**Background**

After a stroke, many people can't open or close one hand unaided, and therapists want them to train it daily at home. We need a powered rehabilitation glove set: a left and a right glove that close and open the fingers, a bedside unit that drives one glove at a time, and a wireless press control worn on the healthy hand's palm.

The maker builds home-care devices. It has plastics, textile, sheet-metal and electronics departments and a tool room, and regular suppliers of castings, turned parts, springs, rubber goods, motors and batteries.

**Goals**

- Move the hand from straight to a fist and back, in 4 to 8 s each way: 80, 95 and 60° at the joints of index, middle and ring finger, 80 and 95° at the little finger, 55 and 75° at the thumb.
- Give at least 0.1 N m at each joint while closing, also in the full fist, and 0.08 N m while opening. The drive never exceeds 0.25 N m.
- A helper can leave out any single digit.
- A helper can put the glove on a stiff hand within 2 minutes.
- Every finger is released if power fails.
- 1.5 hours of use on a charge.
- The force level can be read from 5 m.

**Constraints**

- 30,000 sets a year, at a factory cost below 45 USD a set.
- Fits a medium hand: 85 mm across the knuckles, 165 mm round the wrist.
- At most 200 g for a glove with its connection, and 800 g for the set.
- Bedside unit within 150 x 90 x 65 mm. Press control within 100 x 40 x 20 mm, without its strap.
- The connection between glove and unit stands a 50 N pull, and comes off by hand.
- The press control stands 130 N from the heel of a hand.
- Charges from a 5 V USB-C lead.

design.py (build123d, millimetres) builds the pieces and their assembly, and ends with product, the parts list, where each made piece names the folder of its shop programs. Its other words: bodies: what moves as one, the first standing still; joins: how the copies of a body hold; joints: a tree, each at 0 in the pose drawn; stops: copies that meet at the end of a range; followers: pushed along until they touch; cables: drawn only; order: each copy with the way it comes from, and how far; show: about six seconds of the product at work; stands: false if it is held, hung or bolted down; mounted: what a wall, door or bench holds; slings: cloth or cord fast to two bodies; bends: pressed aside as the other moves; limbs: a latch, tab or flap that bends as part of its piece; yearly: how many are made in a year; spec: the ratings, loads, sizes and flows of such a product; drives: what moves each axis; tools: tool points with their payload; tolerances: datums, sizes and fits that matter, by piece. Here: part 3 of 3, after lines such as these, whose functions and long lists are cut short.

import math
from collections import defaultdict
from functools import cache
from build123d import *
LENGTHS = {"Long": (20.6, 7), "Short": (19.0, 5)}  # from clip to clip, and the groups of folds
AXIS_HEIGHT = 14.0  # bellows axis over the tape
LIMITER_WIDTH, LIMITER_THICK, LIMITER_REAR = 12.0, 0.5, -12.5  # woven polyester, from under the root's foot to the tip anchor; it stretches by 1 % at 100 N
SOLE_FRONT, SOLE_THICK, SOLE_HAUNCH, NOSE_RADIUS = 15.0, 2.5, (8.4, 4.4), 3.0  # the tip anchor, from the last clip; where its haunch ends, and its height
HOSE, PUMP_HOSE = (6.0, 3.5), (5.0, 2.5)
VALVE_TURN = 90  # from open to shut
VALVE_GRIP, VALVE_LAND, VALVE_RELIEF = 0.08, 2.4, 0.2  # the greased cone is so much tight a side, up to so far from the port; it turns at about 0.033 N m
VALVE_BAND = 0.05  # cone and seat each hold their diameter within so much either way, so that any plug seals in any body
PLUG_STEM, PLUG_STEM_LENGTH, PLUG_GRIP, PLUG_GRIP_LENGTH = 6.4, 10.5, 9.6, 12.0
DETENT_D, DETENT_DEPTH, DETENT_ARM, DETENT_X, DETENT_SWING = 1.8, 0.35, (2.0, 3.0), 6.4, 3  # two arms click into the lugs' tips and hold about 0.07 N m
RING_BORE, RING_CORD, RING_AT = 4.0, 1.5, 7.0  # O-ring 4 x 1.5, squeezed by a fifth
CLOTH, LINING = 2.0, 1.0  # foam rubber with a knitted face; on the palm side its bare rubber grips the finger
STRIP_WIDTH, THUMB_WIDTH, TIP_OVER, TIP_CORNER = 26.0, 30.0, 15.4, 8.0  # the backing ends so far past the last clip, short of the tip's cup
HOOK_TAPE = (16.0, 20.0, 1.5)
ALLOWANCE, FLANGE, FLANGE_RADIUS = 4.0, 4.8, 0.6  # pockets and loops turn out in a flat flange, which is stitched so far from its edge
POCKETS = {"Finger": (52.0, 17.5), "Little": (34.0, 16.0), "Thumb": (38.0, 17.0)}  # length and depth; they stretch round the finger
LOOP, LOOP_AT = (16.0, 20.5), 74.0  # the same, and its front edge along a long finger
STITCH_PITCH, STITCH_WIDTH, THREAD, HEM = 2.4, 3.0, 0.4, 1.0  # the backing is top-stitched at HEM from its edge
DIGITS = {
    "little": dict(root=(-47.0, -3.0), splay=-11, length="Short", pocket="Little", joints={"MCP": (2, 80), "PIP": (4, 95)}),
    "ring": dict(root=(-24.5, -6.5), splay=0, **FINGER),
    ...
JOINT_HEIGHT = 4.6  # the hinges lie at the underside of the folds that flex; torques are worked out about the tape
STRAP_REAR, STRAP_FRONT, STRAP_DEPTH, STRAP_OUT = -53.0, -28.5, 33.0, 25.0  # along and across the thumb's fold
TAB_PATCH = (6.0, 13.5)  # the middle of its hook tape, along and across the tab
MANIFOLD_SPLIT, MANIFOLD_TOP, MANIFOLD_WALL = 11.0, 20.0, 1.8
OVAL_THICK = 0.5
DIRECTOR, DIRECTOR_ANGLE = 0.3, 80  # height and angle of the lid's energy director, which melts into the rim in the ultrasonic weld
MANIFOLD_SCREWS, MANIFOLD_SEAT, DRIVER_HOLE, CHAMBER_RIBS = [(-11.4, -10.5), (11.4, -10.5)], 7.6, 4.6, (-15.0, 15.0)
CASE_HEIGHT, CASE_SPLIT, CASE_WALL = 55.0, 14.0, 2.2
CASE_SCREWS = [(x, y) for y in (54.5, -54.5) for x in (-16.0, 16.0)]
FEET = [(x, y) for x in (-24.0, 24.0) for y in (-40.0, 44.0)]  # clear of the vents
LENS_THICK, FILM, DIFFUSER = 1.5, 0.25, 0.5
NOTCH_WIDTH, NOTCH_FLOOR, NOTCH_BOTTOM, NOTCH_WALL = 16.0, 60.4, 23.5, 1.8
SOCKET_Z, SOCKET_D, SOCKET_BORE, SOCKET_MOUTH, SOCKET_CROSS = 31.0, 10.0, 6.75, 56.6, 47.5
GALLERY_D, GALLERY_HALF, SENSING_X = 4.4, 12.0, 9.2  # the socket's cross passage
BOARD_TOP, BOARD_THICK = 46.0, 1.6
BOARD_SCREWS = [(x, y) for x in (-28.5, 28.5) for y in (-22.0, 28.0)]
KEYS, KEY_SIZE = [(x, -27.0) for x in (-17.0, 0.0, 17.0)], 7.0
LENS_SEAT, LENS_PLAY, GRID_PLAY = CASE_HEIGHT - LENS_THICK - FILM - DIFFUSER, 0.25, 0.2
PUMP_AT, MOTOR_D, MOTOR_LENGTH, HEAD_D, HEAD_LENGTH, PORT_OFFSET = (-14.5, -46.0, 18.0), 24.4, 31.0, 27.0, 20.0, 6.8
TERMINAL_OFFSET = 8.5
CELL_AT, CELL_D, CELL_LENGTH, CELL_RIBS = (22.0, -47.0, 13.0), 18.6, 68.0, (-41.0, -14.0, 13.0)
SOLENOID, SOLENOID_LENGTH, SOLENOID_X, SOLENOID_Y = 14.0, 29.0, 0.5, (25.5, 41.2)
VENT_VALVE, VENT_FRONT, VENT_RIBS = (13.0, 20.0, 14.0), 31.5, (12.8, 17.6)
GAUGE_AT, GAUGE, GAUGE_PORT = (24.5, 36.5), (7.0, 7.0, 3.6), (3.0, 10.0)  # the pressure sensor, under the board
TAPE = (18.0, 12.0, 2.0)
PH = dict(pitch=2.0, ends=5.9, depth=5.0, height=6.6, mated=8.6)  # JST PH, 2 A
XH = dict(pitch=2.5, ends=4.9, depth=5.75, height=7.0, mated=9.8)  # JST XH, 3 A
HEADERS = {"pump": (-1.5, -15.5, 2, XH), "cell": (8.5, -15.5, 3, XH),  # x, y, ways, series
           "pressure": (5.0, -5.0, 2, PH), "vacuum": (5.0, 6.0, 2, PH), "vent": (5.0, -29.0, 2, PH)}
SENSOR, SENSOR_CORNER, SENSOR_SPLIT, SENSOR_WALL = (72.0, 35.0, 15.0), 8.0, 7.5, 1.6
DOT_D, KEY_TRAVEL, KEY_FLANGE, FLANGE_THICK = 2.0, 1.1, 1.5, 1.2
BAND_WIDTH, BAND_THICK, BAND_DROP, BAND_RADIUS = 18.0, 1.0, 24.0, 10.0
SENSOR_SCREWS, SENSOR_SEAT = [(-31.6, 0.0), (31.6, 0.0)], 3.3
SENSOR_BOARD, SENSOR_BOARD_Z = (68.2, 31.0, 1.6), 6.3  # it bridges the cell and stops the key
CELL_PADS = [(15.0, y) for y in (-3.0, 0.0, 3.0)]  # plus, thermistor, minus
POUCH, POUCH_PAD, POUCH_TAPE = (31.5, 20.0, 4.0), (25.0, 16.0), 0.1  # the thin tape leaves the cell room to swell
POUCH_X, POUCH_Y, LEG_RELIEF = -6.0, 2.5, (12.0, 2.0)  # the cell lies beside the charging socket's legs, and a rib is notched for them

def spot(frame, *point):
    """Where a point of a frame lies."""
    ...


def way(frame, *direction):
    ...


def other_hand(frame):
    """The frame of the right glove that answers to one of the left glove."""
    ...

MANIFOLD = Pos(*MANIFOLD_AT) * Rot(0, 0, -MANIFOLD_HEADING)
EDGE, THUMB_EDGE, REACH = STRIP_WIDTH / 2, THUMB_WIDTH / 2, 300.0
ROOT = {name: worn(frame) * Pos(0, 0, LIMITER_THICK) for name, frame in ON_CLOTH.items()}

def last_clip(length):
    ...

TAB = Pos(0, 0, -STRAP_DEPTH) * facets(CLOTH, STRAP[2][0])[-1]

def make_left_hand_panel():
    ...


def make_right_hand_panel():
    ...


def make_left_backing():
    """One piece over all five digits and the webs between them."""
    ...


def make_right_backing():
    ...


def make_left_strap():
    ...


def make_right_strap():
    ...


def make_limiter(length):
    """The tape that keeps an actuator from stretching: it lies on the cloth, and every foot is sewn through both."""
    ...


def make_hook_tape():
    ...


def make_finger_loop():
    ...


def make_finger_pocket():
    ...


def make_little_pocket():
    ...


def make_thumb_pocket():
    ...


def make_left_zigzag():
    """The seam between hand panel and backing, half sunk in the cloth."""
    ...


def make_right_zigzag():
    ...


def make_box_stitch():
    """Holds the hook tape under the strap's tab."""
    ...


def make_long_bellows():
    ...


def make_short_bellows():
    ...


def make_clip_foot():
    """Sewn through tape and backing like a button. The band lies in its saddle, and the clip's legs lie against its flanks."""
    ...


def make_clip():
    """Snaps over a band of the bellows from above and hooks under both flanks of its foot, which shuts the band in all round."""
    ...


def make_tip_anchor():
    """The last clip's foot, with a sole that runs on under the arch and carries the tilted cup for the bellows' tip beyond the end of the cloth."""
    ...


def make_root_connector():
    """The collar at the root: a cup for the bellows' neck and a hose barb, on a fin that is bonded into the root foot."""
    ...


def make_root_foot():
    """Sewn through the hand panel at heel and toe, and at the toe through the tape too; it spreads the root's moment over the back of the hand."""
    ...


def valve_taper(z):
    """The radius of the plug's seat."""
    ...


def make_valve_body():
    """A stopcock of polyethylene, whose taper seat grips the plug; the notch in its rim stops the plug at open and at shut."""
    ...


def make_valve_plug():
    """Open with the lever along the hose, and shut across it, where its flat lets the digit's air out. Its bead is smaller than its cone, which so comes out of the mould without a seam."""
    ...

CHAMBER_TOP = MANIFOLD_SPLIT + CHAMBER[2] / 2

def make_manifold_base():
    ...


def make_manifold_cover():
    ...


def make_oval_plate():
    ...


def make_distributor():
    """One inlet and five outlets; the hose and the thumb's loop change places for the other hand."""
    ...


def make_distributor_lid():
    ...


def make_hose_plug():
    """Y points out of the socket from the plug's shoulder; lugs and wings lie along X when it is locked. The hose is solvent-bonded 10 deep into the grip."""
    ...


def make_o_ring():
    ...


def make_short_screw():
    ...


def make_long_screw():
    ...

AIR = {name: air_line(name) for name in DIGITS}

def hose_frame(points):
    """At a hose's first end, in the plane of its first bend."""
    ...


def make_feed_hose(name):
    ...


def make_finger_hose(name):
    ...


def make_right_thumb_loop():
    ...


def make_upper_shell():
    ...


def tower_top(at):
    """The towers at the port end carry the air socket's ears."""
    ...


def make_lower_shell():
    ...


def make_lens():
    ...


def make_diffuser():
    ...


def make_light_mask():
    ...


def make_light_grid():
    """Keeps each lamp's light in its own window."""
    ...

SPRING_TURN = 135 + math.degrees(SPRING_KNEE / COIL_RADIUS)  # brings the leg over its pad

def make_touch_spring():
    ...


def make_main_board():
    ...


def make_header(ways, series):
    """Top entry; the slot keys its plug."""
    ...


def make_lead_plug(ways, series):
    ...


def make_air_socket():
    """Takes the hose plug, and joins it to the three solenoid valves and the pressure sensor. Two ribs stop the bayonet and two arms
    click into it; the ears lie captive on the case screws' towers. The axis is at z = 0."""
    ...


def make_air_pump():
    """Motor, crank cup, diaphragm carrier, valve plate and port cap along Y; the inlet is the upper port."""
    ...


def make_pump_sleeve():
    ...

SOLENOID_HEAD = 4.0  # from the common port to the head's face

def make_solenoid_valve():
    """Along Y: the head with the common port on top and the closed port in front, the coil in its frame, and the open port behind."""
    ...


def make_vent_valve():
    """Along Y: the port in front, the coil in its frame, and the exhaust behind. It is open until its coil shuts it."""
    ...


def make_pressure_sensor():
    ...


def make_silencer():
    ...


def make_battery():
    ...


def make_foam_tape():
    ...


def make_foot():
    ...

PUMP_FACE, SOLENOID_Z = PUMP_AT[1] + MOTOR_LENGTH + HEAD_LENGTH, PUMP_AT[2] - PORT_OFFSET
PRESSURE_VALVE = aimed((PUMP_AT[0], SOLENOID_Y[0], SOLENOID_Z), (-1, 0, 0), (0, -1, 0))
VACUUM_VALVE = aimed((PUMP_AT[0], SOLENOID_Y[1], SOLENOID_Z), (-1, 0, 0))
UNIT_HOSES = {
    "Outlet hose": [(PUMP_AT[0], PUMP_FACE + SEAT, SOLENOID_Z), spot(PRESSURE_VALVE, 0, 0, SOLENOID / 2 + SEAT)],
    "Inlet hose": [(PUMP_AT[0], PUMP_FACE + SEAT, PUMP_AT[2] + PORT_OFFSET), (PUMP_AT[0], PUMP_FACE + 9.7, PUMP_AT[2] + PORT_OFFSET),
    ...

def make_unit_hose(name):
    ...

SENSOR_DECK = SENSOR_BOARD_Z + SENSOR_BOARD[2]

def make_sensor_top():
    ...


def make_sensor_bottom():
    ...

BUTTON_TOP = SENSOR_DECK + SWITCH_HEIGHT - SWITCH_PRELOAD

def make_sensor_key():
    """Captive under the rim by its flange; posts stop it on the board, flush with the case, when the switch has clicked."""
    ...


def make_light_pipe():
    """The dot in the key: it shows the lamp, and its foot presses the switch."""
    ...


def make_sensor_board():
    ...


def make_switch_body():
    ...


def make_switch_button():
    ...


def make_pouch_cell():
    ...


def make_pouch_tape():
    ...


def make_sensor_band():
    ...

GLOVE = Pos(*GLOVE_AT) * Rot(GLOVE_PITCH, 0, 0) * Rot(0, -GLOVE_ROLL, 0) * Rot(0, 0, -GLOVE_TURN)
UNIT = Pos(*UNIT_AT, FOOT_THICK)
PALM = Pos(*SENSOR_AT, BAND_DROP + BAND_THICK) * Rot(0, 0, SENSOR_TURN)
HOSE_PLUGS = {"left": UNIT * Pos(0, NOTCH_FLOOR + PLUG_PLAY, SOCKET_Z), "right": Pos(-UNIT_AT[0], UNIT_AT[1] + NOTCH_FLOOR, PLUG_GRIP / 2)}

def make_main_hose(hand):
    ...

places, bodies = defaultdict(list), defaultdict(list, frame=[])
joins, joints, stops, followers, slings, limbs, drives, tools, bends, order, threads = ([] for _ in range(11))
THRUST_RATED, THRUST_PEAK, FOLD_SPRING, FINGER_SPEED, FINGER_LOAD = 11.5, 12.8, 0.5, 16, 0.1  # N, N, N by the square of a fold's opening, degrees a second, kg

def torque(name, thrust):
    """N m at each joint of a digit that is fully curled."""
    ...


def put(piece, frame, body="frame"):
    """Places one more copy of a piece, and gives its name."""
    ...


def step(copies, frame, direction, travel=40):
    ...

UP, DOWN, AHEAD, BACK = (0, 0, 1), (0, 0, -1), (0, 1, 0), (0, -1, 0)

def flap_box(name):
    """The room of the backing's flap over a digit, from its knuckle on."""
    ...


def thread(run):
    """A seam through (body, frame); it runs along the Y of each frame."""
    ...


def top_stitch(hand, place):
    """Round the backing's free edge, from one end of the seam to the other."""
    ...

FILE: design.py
def fit_digit(hand, name, place, panel, backing, stages):
    """Tape, feet, bellows, clips and pocket of one digit; adds its steps to the glove's stages, and gives its connector."""
    digit, root, edge = DIGITS[name], place(ROOT[name]), THUMB_EDGE if name == "thumb" else EDGE
    (pitch, groups), last, axis = LENGTHS[digit["length"]], last_clip(digit["length"]), root * Pos(0, 0, AXIS_HEIGHT)
    phalanges = ["frame"] + [f"{hand} {name} {part}" for part in (("proximal", "distal") if len(digit["joints"]) == 2 else ("proximal", "middle", "distal"))]
    body_at = lambda clip: phalanges[sum(group <= clip for group, _ in digit["joints"].values())]
    flap, turn = f"{hand} {name} flap", last + TIP_OVER - edge
    under = lambda across, along, depth=0.0: root * Pos(across, along, -LIMITER_THICK - CLOTH - depth)

    limiter, root_foot, connector = put(f"{digit['length']} limiter tape", root, phalanges[1]), put("Root foot", root), put("Root connector", axis)
    feet = {k: put("Clip foot" if k < groups - 1 else "Tip anchor", root * Pos(0, k * pitch), body_at(k)) for k in range(1, groups)}
    clips = {k: put("Clip", axis * Pos(0, k * pitch), body_at(k)) for k in feet}
    tube, anchor = put(f"{digit['length']} bellows", axis, phalanges[2]), feet[groups - 1]
    stalls = [put(f"{digit['pocket']} pocket", under(0, turn) * Rot(0, 180, 0))]
    if digit["length"] == "Long":
        stalls.append(put("Finger loop", under(0, LOOP_AT) * Rot(0, 180, 0)))
    # Every foot and the anchor are sewn through tape and cloth, every clip holds the bellows, and its tip is bonded into the anchor.
    joins.extend([[limiter, panel, "sew"], [root_foot, limiter, "sew"], [root_foot, panel, "sew"], [feet[1], backing if name == "middle" else panel, "sew"],
                  [root_foot, connector, "glue"], [connector, tube, "glue"],
                  *[[stall, backing, "sew"] for stall in stalls], *[[clips[k], foot, "snap"] for k, foot in feet.items()],
                  *[[foot, limiter, "sew"] for k, foot in feet.items() if body_at(k) in phalanges[:3]],
                  *[[clip, tube, "snap"] for k, clip in clips.items() if body_at(k) in phalanges[:3]]])
    if phalanges[-1] == phalanges[2]:
        joins.append([tube, anchor, "glue"])
    slings.append([limiter, "frame", phalanges[2]])

    across = tuple(way(root, -1, 0, 0))
    for k, (joint, (group, bend)) in reversed(list(enumerate(digit["joints"].items()))):
        label, hinge = f"{hand} {name} {joint}", {"at": tuple(spot(root, 0, (group - 0.5) * pitch, JOINT_HEIGHT)), "axis": across, "range": [0, bend]}
        joints.append({"name": label, "type": "hinge", "on": phalanges[k], "moves": phalanges[k + 1], **hinge, "flexes": tube})
        drives.append({"joint": label, "by": [clips[group - 1], tube] if k < 2 else [tube, clips[group]],
                       "rated": torque(name, THRUST_RATED), "peak": torque(name, THRUST_PEAK), "speed": FINGER_SPEED})
    drives[-1]["with"] = drives[-2]["joint"]
    low, high = flap_box(name)
    limbs.append({"name": flap, "of": backing, "box": [low, high] if hand == "left" else [(-high[0], *low[1:]), (-low[0], *high[1:])], **hinge, "with": stalls})
    followers.append({"joint": flap, "between": [flap, anchor], "toward": -1})  # the backing's flap goes with the anchor that is sewn on to it
    tools.append({"on": anchor, "at": tuple(spot(root, 0, last + SOLE_HAUNCH[0], 0)), "payload_kg": FINGER_LOAD})

    stitched, bobbin, mouth = edge - ALLOWANCE, LINING + THREAD / 2, last + TIP_OVER - FLANGE - POCKETS[digit["pocket"]][0] + 1
    round_tip = [(-stitched, mouth, 0), (-stitched, turn, 0), (0, turn + stitched, -90), (stitched, turn, 180), (stitched, mouth, 180)]
    seams = [round_tip, *[[(x, LOOP_AT - y, 0) for y in (LOOP[0] - 1, 1)] for _ in stalls[1:] for x in (-stitched, stitched)]]
    threads.extend(thread([(phalanges[1], under(x, y, bobbin) * Rot(0, 0, heading)) for x, y, heading in seam]) for seam in seams)

    stages["buttons"] += [step(limiter, root, UP), step([root_foot, *feet.values()], root, UP)]
    stages["pockets"] += [step(stalls, root, DOWN, 30)]
    stages["actuators"] += [step(connector, root, UP), {"put": [tube], "in_place": "threaded"}, step(clips.values(), root, UP)]
    return connector


def fit_valve(hand, name, frame):
    body = put("Valve body", frame)
    plug = put("Valve plug", frame, f"{hand} {name} valve")
    label = f"{hand} {name} valve"
    joints.append({"name": label, "type": "hinge", "on": "frame", "moves": label, "at": tuple(frame.position), "axis": tuple(way(frame, *UP)), "range": [0, VALVE_TURN], "holds_by": [plug, body]})
    stops.extend({"joint": label, "at": angle, "between": [plug, body]} for angle in (0, VALVE_TURN))
    joins.append([plug, body, "snap"])
    order.append({"group": label, "steps": [{"put": [body]}, step(plug, frame, UP, 20)]})
    return body, plug


def fit_glove(hand):
    left = hand == "left"
    place = (lambda frame: GLOVE * frame) if left else (lambda frame: other_hand(GLOVE * frame))
    turn_over = Pos() if left else Rot(0, 180, 0)  # flat hoses serve both hands
    home, own, box = place(Pos()), hand.capitalize(), place(MANIFOLD)

    panel, backing, zigzag = (put(f"{own} {piece}", home) for piece in ("hand panel", "backing", "zigzag"))
    threads.append(top_stitch(hand, place))
    # The strap is sewn at one end; it crosses the palm, and its tab hooks on to the back of the hand.
    strap, tab = put(f"{own} strap", place(Pos(0, 0, -STRAP_DEPTH))), TAB * Pos(*TAB_PATCH)
    stitch, hook = put("Box stitch", place(tab * Pos(0, 0, 0.15 - CLOTH - THREAD / 2))), put("Hook tape", place(tab * Pos(0, 0, HOOK_TAPE[2] / 2)))
    joins.extend([a, b, "sew"] for a, b in [(panel, backing), (zigzag, panel), (panel, strap), (stitch, strap), (hook, strap)])

    base, cover = put("Manifold base", box), put("Manifold cover", box)
    oval = put("Oval plate", box * Pos(0, 0, MANIFOLD_TOP - OVAL_THICK / 2))
    # The lid stands on its energy director, as it does before the weld sinks it on to the rim
    chamber, lid = put("Distributor", box * Pos(0, 0, MANIFOLD_SPLIT)), put("Distributor lid", box * Pos(0, 0, CHAMBER_TOP + DIRECTOR))
    screws = [put("Long screw", box * Pos(*at, MANIFOLD_SEAT) * Rot(180, 0, 0)) for at in MANIFOLD_SCREWS]
    joins.extend([[base, panel, "sew"], [oval, cover, "glue"], [lid, chamber, "weld"]])

    stages = defaultdict(list)
    for name, (valve, feed, lead) in AIR.items():
        connector = fit_digit(hand, name, place, panel, backing, stages)
        body, plug = fit_valve(hand, name, place(valve))
        if name == "thumb":
            first = put(f"{own} thumb loop", place(hose_frame(feed)))
            bends.append([strap, plug])
        else:
            first = put(f"{name.capitalize()} feed hose", place(hose_frame(feed)) * turn_over)
        second = put(f"{name.capitalize()} hose", place(hose_frame(lead)) * turn_over)
        joins.extend([a, b, "press"] for a, b in ((chamber, first), (first, body), (body, second), (second, connector)))
        stages["piping"] += [step(first, place(hose_frame(feed)), AHEAD), step(f"@{hand} {name} valve", place(valve), AHEAD, 20)]
        stages["hoses"] += [{"put": [second], "in_place": "threaded"}]
    main, plug = put(f"{own} main hose", Pos()), put("Hose plug", HOSE_PLUGS[hand])
    ring = put("O-ring", HOSE_PLUGS[hand] * Pos(0, -RING_AT) * Rot(90, 0, 0))
    joins.extend([[main, chamber, "press"], [main, plug, "glue"], [ring, plug, "press"]])

    order.append({"group": f"{hand} plug", "steps": [{"put": [plug]}, {"put": [ring], "in_place": "opened"}]})
    order.append({"group": f"{hand} piping", "steps": [{"put": [chamber]}, step(lid, box, UP), *stages["piping"], step(main, box, BACK)]})
    order.append({"group": f"{hand} glove", "steps": [
        {"put": [panel]}, step(backing, home, AHEAD), {"put": [zigzag], "in_place": "threaded"},
        *stages["buttons"], step(base, box, UP), *stages["pockets"], *stages["actuators"], step(f"@{hand} piping", box, UP, 80), *stages["hoses"],
        step(cover, box, UP), step(screws, box, DOWN, 25), step(oval, box, UP), *[{"put": [copy], "in_place": "threaded"} for copy in (strap, hook, stitch)]]})
    return ring

def fit_pump_unit(ring):
    tray, top = put("Lower shell", UNIT), put("Upper shell", UNIT)
    pump = put("Air pump", UNIT * Pos(*PUMP_AT))
    sleeve = put("Pump sleeve", UNIT * Pos(*PUMP_AT) * Pos(0, 2, 0.2 - MOTOR_D / 2))
    cell = put("Battery", UNIT * Pos(*CELL_AT))
    valves = [put("Solenoid valve", UNIT * frame) for frame in (PRESSURE_VALVE, VACUUM_VALVE)]
    silencer = put("Silencer", UNIT * VACUUM_VALVE * Pos(0, SOLENOID_HEAD + 0.4))
    tapes = [put("Foam tape", UNIT * Pos(x, y, CASE_WALL + TAPE[2] / 2) * Rot(0, 0, turn)) for x, y, turn in
             [(SOLENOID_X, y, 0) for y in SOLENOID_Y] + [(CELL_AT[0], (a + b) / 2, 90) for a, b in zip(CELL_RIBS, CELL_RIBS[1:])]]
    socket, vent = put("Air socket", UNIT * Pos(0, 0, SOCKET_Z)), put("Vent valve", UNIT * Pos(0, VENT_FRONT, SOCKET_Z))
    gauge = put("Pressure sensor", UNIT * Pos(*GAUGE_AT, BOARD_TOP - BOARD_THICK) * Rot(180, 0, 0))
    hoses = [put(name, UNIT) for name in UNIT_HOSES]
    root, outer = SOCKET_CROSS + GALLERY_D / 2 + 0.3, DETENT_X + DETENT_ARM[0]
    for name, side in (("left detent", -1), ("right detent", 1)):  # the lugs press the socket's arms aside as the plug turns
        low, high = sorted((side * (SOCKET_D / 2 + 0.2), side * (outer + 0.2)))
        limbs.append({"name": name, "of": socket, "box": [(low, root, -DETENT_ARM[1]), (high, NOTCH_FLOOR, DETENT_ARM[1])], "axis": (0, 0, -side), "range": [0, DETENT_SWING],
                      "at": tuple(spot(UNIT, side * (DETENT_X + outer) / 2, root, SOCKET_Z))})
    joins.extend([[sleeve, pump, "glue"], [sleeve, tray, "glue"], [silencer, valves[1], "press"], [vent, tray, "glue"], *[[tape, tray, "glue"] for tape in tapes],
                  *[[tape, load, "glue"] for tape, load in zip(tapes, (*valves, cell, cell))]])
    for line, ends in zip(hoses, ((pump, valves[0]), (pump, valves[1]), (valves[0], socket), (valves[1], socket), (vent, socket), (gauge, socket))):
        joins.extend([line, end, "press"] for end in ends)

    diffuser = put("Diffuser", UNIT * Pos(0, 0, LENS_SEAT + DIFFUSER / 2))
    mask = put("Light mask", UNIT * Pos(0, 0, LENS_SEAT + DIFFUSER + FILM / 2))
    lens = put("Lens", UNIT * Pos(0, 0, CASE_HEIGHT - LENS_THICK / 2))
    grid = put("Light grid", UNIT * Pos(0, 0, BOARD_TOP + GRID_PLAY))
    board = put("Main board", UNIT * Pos(0, 0, BOARD_TOP - BOARD_THICK))
    springs = [put("Touch spring", UNIT * Pos(*at, BOARD_TOP) * Rot(0, 0, SPRING_TURN)) for at in KEYS]
    headers, plugs = [], []
    for name, (x, y, ways, _) in HEADERS.items():
        under = UNIT * Pos(x, y, BOARD_TOP - BOARD_THICK) * Rot(180, 0, 0)
        headers.append(put("Pump header" if name == "pump" else f"Header {ways} way", under))
        plugs.append(put("Pump plug" if name == "pump" else f"Lead plug {ways} way", under))
    board_screws = [put("Short screw", UNIT * Pos(*at, BOARD_TOP - BOARD_THICK) * Rot(180, 0, 0)) for at in BOARD_SCREWS]
    case_screws = [put("Long screw", UNIT * Pos(*at, tower_top(at) - 2) * Rot(180, 0, 0)) for at in CASE_SCREWS]
    feet = [put("Foot", UNIT * Pos(*at)) for at in FEET]
    joins.extend([[diffuser, top, "glue"], [mask, diffuser, "glue"], [lens, mask, "glue"], [grid, diffuser, "glue"],
                  *[[copy, board, "solder"] for copy in (*springs, *headers, gauge)],
                  *[[*pair, "press"] for pair in zip(plugs, headers)], *[[foot, tray, "glue"] for foot in feet],
                  [ring, socket, "press"]])

    order.extend([
        {"group": "pump", "steps": [{"put": [pump]}, step(sleeve, UNIT, BACK), step(hoses[0], UNIT, AHEAD), step(valves[0], UNIT, AHEAD)]},
        {"group": "vacuum valve", "steps": [{"put": [valves[1]]}, step(silencer, UNIT * VACUUM_VALVE, AHEAD)]},
        {"group": "air socket", "steps": [{"put": [socket]}, step(hoses[4], UNIT, BACK), step(vent, UNIT, BACK)]},
        {"group": "lower shell", "steps": [
            {"put": [tray]}, step(tapes, UNIT, UP), step("@pump", UNIT, UP, 60), step("@vacuum valve", UNIT, UP, 60), step(cell, UNIT, UP, 60), step("@air socket", UNIT, UP),
            *[{"put": [line], "in_place": "threaded"} for line in hoses[1:4]]]},
        {"group": "board", "steps": [{"put": [board]}, step([*headers, gauge], UNIT, DOWN), step(springs, UNIT, UP)]},
        # The upper shell is held open over the filled lower one, on the loops of the five leads and the sensing hose, while these are pushed home.
        {"group": "upper shell", "steps": [
            {"put": [top]}, *[step(copy, UNIT, UP) for copy in (diffuser, mask, lens)], step(grid, UNIT, DOWN, 60), step("@board", UNIT, DOWN, 60), step(board_screws, UNIT, DOWN, 60),
            step(plugs, UNIT, DOWN), step(hoses[5], UNIT, DOWN)]},
        {"group": "pump unit", "steps": [{"put": ["@lower shell"]}, step("@upper shell", UNIT, UP, 60), step(case_screws, UNIT, DOWN, 50), step(feet, UNIT, DOWN)]}])


def fit_palm_sensor():
    bottom, top = put("Sensor bottom", PALM), put("Sensor top", PALM)
    tape = put("Pouch tape", PALM * Pos(POUCH_X, POUCH_Y, SENSOR_WALL + POUCH_TAPE / 2))
    cell = put("Pouch cell", PALM * Pos(POUCH_X, POUCH_Y, SENSOR_WALL + POUCH_TAPE))
    board = put("Sensor board", PALM * Pos(0, 0, SENSOR_BOARD_Z))
    switch, button = put("Switch body", PALM * Pos(0, 0, SENSOR_DECK)), put("Switch button", PALM * Pos(0, 0, SENSOR_DECK), "sensor switch")
    key, pipe = put("Sensor key", PALM, "sensor key"), put("Light pipe", PALM * Pos(0, 0, BUTTON_TOP), "sensor key")
    screws = [put("Long screw", PALM * Pos(*at, SENSOR_SEAT) * Rot(180, 0, 0)) for at in SENSOR_SCREWS]
    band = put("Sensor band", PALM * Pos(0, 0, -BAND_DROP))
    joins.extend([[tape, bottom, "glue"], [cell, tape, "glue"], [switch, board, "solder"], [pipe, key, "glue"], [band, bottom, "sew"]])
    for name, holder in (("sensor key", [pipe, button]), ("sensor switch", [button, switch])):  # the switch's dome lifts both
        joints.append({"name": name, "type": "slide", "on": "frame", "moves": name, "at": tuple(spot(PALM, 0, 0, BUTTON_TOP)), "axis": DOWN, "range": [0, KEY_TRAVEL], "holds_by": holder})
    followers.append({"joint": "sensor switch", "between": [button, pipe], "toward": -1})
    stops.extend([{"joint": "sensor key", "at": 0, "between": [key, top]}, {"joint": "sensor key", "at": KEY_TRAVEL, "between": [key, board]}])
    order.extend([
        {"group": "sensor board", "steps": [{"put": [board]}, step([switch, button], PALM, UP)]},
        {"group": "sensor lid", "steps": [{"put": [top]}, step(key, PALM, DOWN), step(pipe, PALM, DOWN)]},
        {"group": "palm sensor", "steps": [{"put": [bottom]}, step(tape, PALM, UP), step(cell, PALM, UP), step("@sensor board", PALM, UP), step("@sensor lid", PALM, UP),
                                           step(screws, PALM, DOWN), {"put": [band], "in_place": "threaded"}]}])


rings = {hand: fit_glove(hand) for hand in HOSE_PLUGS}
fit_pump_unit(rings["left"])
fit_palm_sensor()
order.extend([{"put": ["@pump unit"]}, {**step("@left plug", UNIT, AHEAD), "turn": {"at": tuple(HOSE_PLUGS["left"].position), "axis": AHEAD, "angle": 90}},
              step("@left glove", Pos(), AHEAD, 15), step("@right glove", Pos(), (1, 0, 0), 30), step("@right plug", Pos(), BACK), step("@palm sensor", Pos(), UP, 150)])


def copies(name, piece):
    return [frame * piece for frame in places[name]]


if __name__ == "__main__":
    assembly = Compound(children=[
        *copies("Left hand panel", make_left_hand_panel()),  # Left hand panel
        *copies("Left backing", make_left_backing()),  # Left backing
        *copies("Left zigzag", make_left_zigzag()),  # Left zigzag
        *copies("Left strap", make_left_strap()),  # Left strap
        *copies("Right hand panel", make_right_hand_panel()),  # Right hand panel
        *copies("Right backing", make_right_backing()),  # Right backing
        *copies("Right zigzag", make_right_zigzag()),  # Right zigzag
        *copies("Right strap", make_right_strap()),  # Right strap
        *copies("Long limiter tape", make_limiter("Long")),  # Long limiter tape
        *copies("Short limiter tape", make_limiter("Short")),  # Short limiter tape
        *copies("Hook tape", make_hook_tape()),  # Hook tape
        *copies("Finger loop", make_finger_loop()),  # Finger loop
        *copies("Finger pocket", make_finger_pocket()),  # Finger pocket
        *copies("Little pocket", make_little_pocket()),  # Little pocket
        *copies("Thumb pocket", make_thumb_pocket()),  # Thumb pocket
        *copies("Box stitch", make_box_stitch()),  # Box stitch
        *copies("Long bellows", make_long_bellows()),  # Long bellows
        *copies("Short bellows", make_short_bellows()),  # Short bellows
        *copies("Clip foot", make_clip_foot()),  # Clip foot
        *copies("Clip", make_clip()),  # Clip
        *copies("Tip anchor", make_tip_anchor()),  # Tip anchor
        *copies("Root connector", make_root_connector()),  # Root connector
        *copies("Root foot", make_root_foot()),  # Root foot
        *copies("Valve body", make_valve_body()),  # Valve body
        *copies("Valve plug", make_valve_plug()),  # Valve plug
        *copies("Manifold base", make_manifold_base()),  # Manifold base
        *copies("Manifold cover", make_manifold_cover()),  # Manifold cover
        *copies("Oval plate", make_oval_plate()),  # Oval plate
        *copies("Distributor", make_distributor()),  # Distributor
        *copies("Distributor lid", make_distributor_lid()),  # Distributor lid
        *copies("Little feed hose", make_feed_hose("little")),  # Little feed hose
        *copies("Ring feed hose", make_feed_hose("ring")),  # Ring feed hose
        *copies("Middle feed hose", make_feed_hose("middle")),  # Middle feed hose
        *copies("Index feed hose", make_feed_hose("index")),  # Index feed hose
        *copies("Little hose", make_finger_hose("little")),  # Little hose
        *copies("Ring hose", make_finger_hose("ring")),  # Ring hose
        *copies("Middle hose", make_finger_hose("middle")),  # Middle hose
        *copies("Index hose", make_finger_hose("index")),  # Index hose
        *copies("Thumb hose", make_finger_hose("thumb")),  # Thumb hose
        *copies("Left thumb loop", make_feed_hose("thumb")),  # Left thumb loop
        *copies("Right thumb loop", make_right_thumb_loop()),  # Right thumb loop
        *copies("Left main hose", make_main_hose("left")),  # Left main hose
        *copies("Right main hose", make_main_hose("right")),  # Right main hose
        *copies("Hose plug", make_hose_plug()),  # Hose plug
        *copies("O-ring", make_o_ring()),  # O-ring
        *copies("Lower shell", make_lower_shell()),  # Lower shell
        *copies("Upper shell", make_upper_shell()),  # Upper shell
        *copies("Lens", make_lens()),  # Lens
        *copies("Light mask", make_light_mask()),  # Light mask
        *copies("Diffuser", make_diffuser()),  # Diffuser
        *copies("Light grid", make_light_grid()),  # Light grid
        *copies("Touch spring", make_touch_spring()),  # Touch spring
        *copies("Main board", make_main_board()),  # Main board
        *copies("Header 2 way", make_header(2, PH)),  # Header 2 way
        *copies("Lead plug 2 way", make_lead_plug(2, PH)),  # Lead plug 2 way
        *copies("Header 3 way", make_header(3, XH)),  # Header 3 way
        *copies("Lead plug 3 way", make_lead_plug(3, XH)),  # Lead plug 3 way
        *copies("Pump header", make_header(2, XH)),  # Pump header
        *copies("Pump plug", make_lead_plug(2, XH)),  # Pump plug
        *copies("Pressure sensor", make_pressure_sensor()),  # Pressure sensor
        *copies("Air pump", make_air_pump()),  # Air pump
        *copies("Pump sleeve", make_pump_sleeve()),  # Pump sleeve
        *copies("Solenoid valve", make_solenoid_valve()),  # Solenoid valve
        *copies("Vent valve", make_vent_valve()),  # Vent valve
        *copies("Silencer", make_silencer()),  # Silencer
        *copies("Air socket", make_air_socket()),  # Air socket
        *copies("Battery", make_battery()),  # Battery
        *copies("Foam tape", make_foam_tape()),  # Foam tape
        *copies("Foot", make_foot()),  # Foot
        *copies("Outlet hose", make_unit_hose("Outlet hose")),  # Outlet hose
        *copies("Inlet hose", make_unit_hose("Inlet hose")),  # Inlet hose
        *copies("Pressure hose", make_unit_hose("Pressure hose")),  # Pressure hose
        *copies("Vacuum hose", make_unit_hose("Vacuum hose")),  # Vacuum hose
        *copies("Vent hose", make_unit_hose("Vent hose")),  # Vent hose
        *copies("Sensing hose", make_unit_hose("Sensing hose")),  # Sensing hose
        *copies("Sensor bottom", make_sensor_bottom()),  # Sensor bottom
        *copies("Sensor top", make_sensor_top()),  # Sensor top
        *copies("Sensor key", make_sensor_key()),  # Sensor key
        *copies("Light pipe", make_light_pipe()),  # Light pipe
        *copies("Sensor board", make_sensor_board()),  # Sensor board
        *copies("Switch body", make_switch_body()),  # Switch body
        *copies("Switch button", make_switch_button()),  # Switch button
        *copies("Pouch cell", make_pouch_cell()),  # Pouch cell
        *copies("Pouch tape", make_pouch_tape()),  # Pouch tape
        *copies("Sensor band", make_sensor_band()),  # Sensor band
        *copies("Short screw", make_short_screw()),  # Short screw
        *copies("Long screw", make_long_screw()),  # Long screw
    ])


def made(name, material, finish, **more):
    return {name: {"folder": name.lower().replace(" ", "_"), "material": material, "finish": finish, **more}}


def bought(name, what, material, finish, **more):
    return {name: {"bought": what, "material": material, "finish": finish, **more}}


ORANGE, BLACK_CLOTH, WHITE = "#f58a33 fabric", "#161619 fabric", "#f4f4f4 plastic"
pieces = {}
for own in ("Left", "Right"):
    pieces |= made(f"{own} hand panel", "fabric", BLACK_CLOTH) | made(f"{own} backing", "fabric", ORANGE) | made(f"{own} strap", "fabric", ORANGE)
    pieces |= bought(f"{own} zigzag", "polyester sewing thread, tex 40", "fabric", BLACK_CLOTH)
for name in ("Finger loop", *[f"{pocket} pocket" for pocket in POCKETS]):
    pieces |= made(name, "fabric", ORANGE)
for length in LENGTHS:
    pieces |= made(f"{length} bellows", "PVC", "#141416 rubber", flexible=True)
    pieces |= bought(f"{length} limiter tape", "woven polyester tape 12 x 0.5, non-stretch, breaks at 900 N, cut to length", "fabric", BLACK_CLOTH)
for name in ("Manifold base", "Manifold cover", "Distributor", "Distributor lid", "Hose plug", "Upper shell", "Lower shell", "Light grid", "Sensor top", "Sensor bottom", "Sensor key"):
    pieces |= made(name, "ABS", WHITE)
for name in ("Clip", "Clip foot"):
    pieces |= made(name, "acetal (POM)", "#2a2c31 plastic")
for name in ("Root connector", "Root foot", "Tip anchor"):
    pieces |= made(name, "ABS", "#2a2c31 plastic")
for name in ("Valve plug", "Air socket"):
    pieces |= made(name, "acetal (POM)", WHITE)
for name in (name for name in places if name.endswith(("hose", "thumb loop"))):
    outer, bore = PUMP_HOSE if name in UNIT_HOSES else HOSE
    if name.endswith("main hose"):
        pieces |= bought(name, f"soft PVC hose {outer:g} x {bore:g}, cut to length", "PVC", "#232428 rubber", tube=outer, flexible=True)
    else:
        pieces |= bought(name, f"silicone hose {outer:g} x {bore:g}, cut to length", "silicone", "#dcdcd6 rubber" if name in UNIT_HOSES else "#232428 rubber", tube=outer)
for header, plug, header_type, plug_type in (("Header 2 way", "Lead plug 2 way", "PH header B2B-PH-SM4-TB, 2 A", "PH plug PHR-2 with crimped contacts, 2 A"),
                                             ("Pump header", "Pump plug", "XH header B2B-XH-A, 3 A", "XH plug XHP-2 with crimped contacts, 3 A"),
                                             ("Header 3 way", "Lead plug 3 way", "XH header B3B-XH-A, 3 A", "XH plug XHP-3 with crimped contacts, 3 A")):
    pieces |= bought(header, f"JST {header_type}", "PA6", "#e8e0c8 plastic", grams=0.3) | bought(plug, f"JST {plug_type}", "PA6", WHITE, grams=0.2)
pieces |= (
    made("Valve body", "LDPE", WHITE) | made("Oval plate", "PC", "#3b3c40 plastic") | made("Lens", "acrylic", "clear")
    | made("Light mask", "PET", "#050506 plastic") | made("Diffuser", "PET", "white plastic") | made("Light pipe", "PC", "#25262a plastic")
    | made("Touch spring", "phosphor bronze", "tin", flexible=True) | made("Main board", "FR4", "green") | made("Sensor board", "FR4", "green")
    | made("Pump sleeve", "foam", "dark grey foam") | made("Foam tape", "foam", "dark grey foam") | made("Pouch tape", "PET", "white plastic")
    | made("Sensor band", "fabric", "#1c1f26 fabric")
    | bought("Box stitch", "polyester sewing thread, tex 40", "fabric", "#b5561a fabric")
    | bought("Hook tape", "sew-on nylon hook tape 20 wide, cut to length; it holds 25 N along the loop cloth", "fabric", BLACK_CLOTH)
    | bought("Vent valve", "miniature solenoid vent valve, normally open, 3.7 V 0.08 A, blows off at 100 kPa", "steel", "zinc steel", grams=10)
    | bought("Pressure sensor", "gauge pressure sensor XGZP6859D, -100 to +100 kPa, I2C", "PA6", "black plastic", grams=0.4)
    | bought("Air pump", "diaphragm air pump 370, 3.7 V 1.2 A, 4 L/min, +100 and -60 kPa", "steel", "zinc steel", grams=62)
    | bought("Solenoid valve", "miniature solenoid air valve 3/2, 3.7 V 0.2 A, 120 kPa", "steel", "zinc steel", grams=16)
    | bought("Silencer", "push-on foam air silencer, 3 mm", "foam", "dark grey foam")
    | bought("Battery", "lithium-ion pack 1 x 18650, 3.7 V 3000 mAh, with protection, thermistor and leads", "steel", "#2d6fc4 plastic", grams=47)
    | bought("Pouch cell", "lithium polymer pouch cell 402030, 3.7 V, 200 mAh, with protection, thermistor and leads", "foil pouch, lithium polymer", "silver foil", grams=5.3)
    | bought("Switch body", "long-travel tactile switch EVQP0, 6.5 x 6 x 5, 1 mm, 3.5 N", "pa6", "black plastic", grams=0.25)
    | bought("Switch button", "long-travel tactile switch EVQP0, 6.5 x 6 x 5, 1 mm, 3.5 N", "pom", "grey plastic", grams=0.025)
    | {"Short screw": {"bought": "TAPPING 2.2x6.5"}, "Long screw": {"bought": "TAPPING 2.2x9.5"}, "Foot": {"bought": "FOOT 8x2"}, "O-ring": {"bought": "ORING 4x1.5"}})


def pose(hand, **angles):
    return {f"{hand} {name} MCP": angles.get(name, 0) for name in DIGITS}


def valves(hand, angle, *names):
    return {f"{hand} {name} valve": angle for name in names}


GRASP = dict(little=70, ring=70, middle=70, index=60, thumb=20)


def lead(frame, colour, start, leaving, between, end, d=1.2):
    """A wire that ends upward in a plug or in the board."""
    points = [Vector(p) for p in (start, *between, end)]
    ways = [leaving, *[tuple(b - a) for a, b in zip(points, points[2:])], UP]
    return {"d": d, "finish": f"{colour} plastic", "through": [["frame", tuple(spot(frame, *p)), tuple(way(frame, *w).normalized())] for p, w in zip(points, ways)]}


def contact(header, k):
    x, y, ways, series = HEADERS[header]
    return x + (k - (ways - 1) / 2) * series["pitch"], y, BOARD_TOP - BOARD_THICK - series["mated"]


def plugged(header, k, colour, start, leaving, *between):
    x, y, z = contact(header, k)
    return lead(UNIT, colour, start, leaving, between, (x, y, z))


# Rails of the pump unit: VBUS, 5 V 0.5 A from the USB-C socket, feeds only the charger (MCP73831, 0.4 A), which the controller
# stops when the pack's thermistor is hot or cold. VBAT, 3.7 V 1.8 A from the protected 18650 pack through J2 and a 2 A resettable
# fuse, feeds the controller, the display and four low-side MOSFETs with flyback diodes: the pump (J3, 1.2 A), the pressure valve
# (J4, 0.2 A), the vacuum valve (J5, 0.2 A) and the vent valve (J6, 0.08 A). The pump starts softly, on 2 A at most, and a shunt
# lets the controller cut it off within 0.2 s of a stall. +3V3, 10 mA from a regulator that the controller switches, feeds the
# 433 MHz receiver and the pressure sensor, which ends each stroke at the level that is set. Switched off, the unit draws 50 uA.
# The power key, the watchdog, the fuse and a flat cell each drop all four drives: the vent valve opens, and frees every finger
# whose own valve is open, from pressure and from vacuum. A shut valve has freed its finger already.
# Palm sensor: VBAT, 3.7 V 20 mA from its protected pouch cell through a 0.2 A resettable fuse, charged at 0.1 A from its own USB-C
# socket; its key reaches the pump unit by radio. The transmitter runs on +3V3, and a divider keeps its data pin under 3.5 V.
# Each lead of the pump unit has a loop, so that the upper shell lifts 75, or lies open like a book, with all five plugged in.
TERMINAL_X, TERMINAL_Y, POUCH_END = PUMP_AT[0] + 1, PUMP_AT[1] - 1.6, POUCH_X + POUCH[0] / 2
CELL_END, WIRE_PITCH = CELL_AT[1] + CELL_LENGTH, 1.7


def looped(k, *points):
    """The way of a lead's k-th wire, beside the first."""
    return [(x + k * WIRE_PITCH, y, z) for x, y, z in points]


def stacked(k, *points):
    """The same where the lead turns level, and its wires lie one over the other."""
    return [(x, y, z + k * WIRE_PITCH) for x, y, z in points]


cables = [
    *[plugged("pump", k, colour, (TERMINAL_X, TERMINAL_Y, PUMP_AT[2] + side * TERMINAL_OFFSET), (1, -0.1, 0), turn,
              *looped(k, (4, -38, 10), (4, -20, 5.5), (4, -2, 5), (4, 5, 7), (4, 7, 12.2), (4, 2, 17), (3, -10, 19.5), (0.2, -15.2, 26)))
      for k, (colour, side, turn) in enumerate((("black", 1, (0.5, -47.8, 20)), ("red", -1, (1.5, -47.8, 8))))],
    *[plugged("cell", k, colour, (21 - k * WIRE_PITCH, CELL_END, 13), AHEAD, *looped(-k, (21, CELL_END + 6, 18.4), (21, CELL_END, 23.7), (21, 4, 23.7)),
              *stacked(k, (29.5 - k * 0.6, -9, 22.5), (32.5, -24, 22.5), (27, -33.5, 23.5), (16, -34, 23.5)), (8.5 + k * WIRE_PITCH, -26.5, 24 + k), (6.3 + k * 2.4, -18.7, 27.5))
      for k, colour in enumerate(("black", "white", "red"))],
    *[plugged("pressure", k, colour, (7 + k * WIRE_PITCH, SOLENOID_Y[0] + 3, SOLENOID_Z + 5.8), (0, -0.4, 1),
              *looped(k, (9.4, 21, 22), (9.6, 11, 19.5), (8.6, -2, 13.5), (7.4, -17, 10), (7.6, -28, 9.8), (7.6, -33, 15), (7.6, -28.5, 20), (7.4, -16, 20.8), (5.6, -7.5, 26))) for k, colour in enumerate(("red", "black"))],
    *[plugged("vacuum", k, colour, (7.5 - k * WIRE_PITCH, SOLENOID_Y[1] - 5.8, SOLENOID_Z), (0, -0.5, 1), *looped(-k, (8, 33.4, 15), (9.5, 32.6, 21), (11.3, 26, 25.3), (12.5, 11, 24.5), (14.5, 0, 25.5)),
              *stacked(k, (24 - k, -8, 30), (28.5, -17, 31.5), (23, -24, 31.5), (16, -19, 31)), *looped(k, (14, -8, 30), (7, 2, 28))) for k, colour in enumerate(("red", "black"))],
    *[plugged("vent", k, colour, (-5 + k * WIRE_PITCH, VENT_FRONT - VENT_VALVE[1], SOCKET_Z - 3), BACK, *looped(k, (-5.5, 5.5, 30)),
              *stacked(k, (-11, 0.5, 34), (-22, 3, 35), (-30.5, -3, 35), (-31, -25, 35), (-23, -34.5, 35), (-10, -34.5, 35)), (-4.5, -33 + k * WIRE_PITCH, 31.5 + k * 0.6), (0.6 + k * 1.6, -30.5 + k * 2, 29.8 - k * 0.6))
      for k, colour in enumerate(("red", "black"))],
    *[lead(PALM, colour, (POUCH_END, y, 3.4), (1, 0, 0), [], (x, y, SENSOR_BOARD_Z), 0.8) for (x, y), colour in zip(CELL_PADS, ("red", "white", "black"))]]

PLUG_AIR = {hand: tuple(spot(frame, 0, 1 - PLUG_STEM_LENGTH, 0)) for hand, frame in HOSE_PLUGS.items()}
INDEX_AIR = {"left": GLOVE * ROOT["index"]}  # the right glove's plug lies open to the room, and so does a digit that is shut off
product = {
    "name": "Rehabilitation robot gloves with pump unit and palm sensor",
    "yearly": 30000,
    "pieces": pieces, "bodies": dict(bodies), "joins": joins, "joints": joints, "stops": stops, "followers": followers, "slings": slings, "limbs": limbs, "bends": bends,
    "drives": drives, "tools": tools, "cables": cables + threads, "order": order,
    "show": [{"light": True, "seconds": 0.2}, {"move": {"sensor key": KEY_TRAVEL, **pose("left", **GRASP)}, "seconds": 1.4}, {"move": {"sensor key": 0, **pose("left")}, "seconds": 1.1},
             {"move": valves("left", VALVE_TURN, "little", "ring", "middle", "index"), "seconds": 0.4}, {"move": pose("left", thumb=50), "seconds": 0.8}, {"move": pose("left"), "seconds": 0.6},
             {"move": {"sensor key": KEY_TRAVEL, **pose("right", **GRASP)}, "seconds": 1.4}, {"move": {"sensor key": 0, **pose("right")}, "seconds": 1.1}],
    "stands": False, "mounted": ["Left hand panel-1", "Right hand panel-1"],  # the wearer's hands carry the gloves; the pump unit stands on its feet
    "tolerances": {piece: {"features": [{"at": (-valve_taper(0) - tight, 0, 0), "size": [-VALVE_BAND, VALVE_BAND]}]} for piece, tight in (("Valve body", 0), ("Valve plug", VALVE_GRIP))},
    "spec": {
        "grams": 670,  # an estimate: two gloves of 170 with their hoses, a pump unit of 300 and a sensor of 30
        "volts": 3.7, "watts": 6.7, "run_hours": 1.5,
        "loads": [{"in": "Distributor-1", "bar": 1}, {"joint": "sensor key", "newtons": 130}, {"on": "Hose plug-1", "newtons": 50, "way": AHEAD}],
        "flows": [{"of": "air", "bar": 1, "in": PLUG_AIR[hand], "out": tuple(spot(root, 0, last_clip("Long"), AXIS_HEIGHT)),
                   "open": valves(hand, 0, "index"), "shut": valves(hand, VALVE_TURN, "index"), "bore": 1.5} for hand, root in INDEX_AIR.items()]},
}
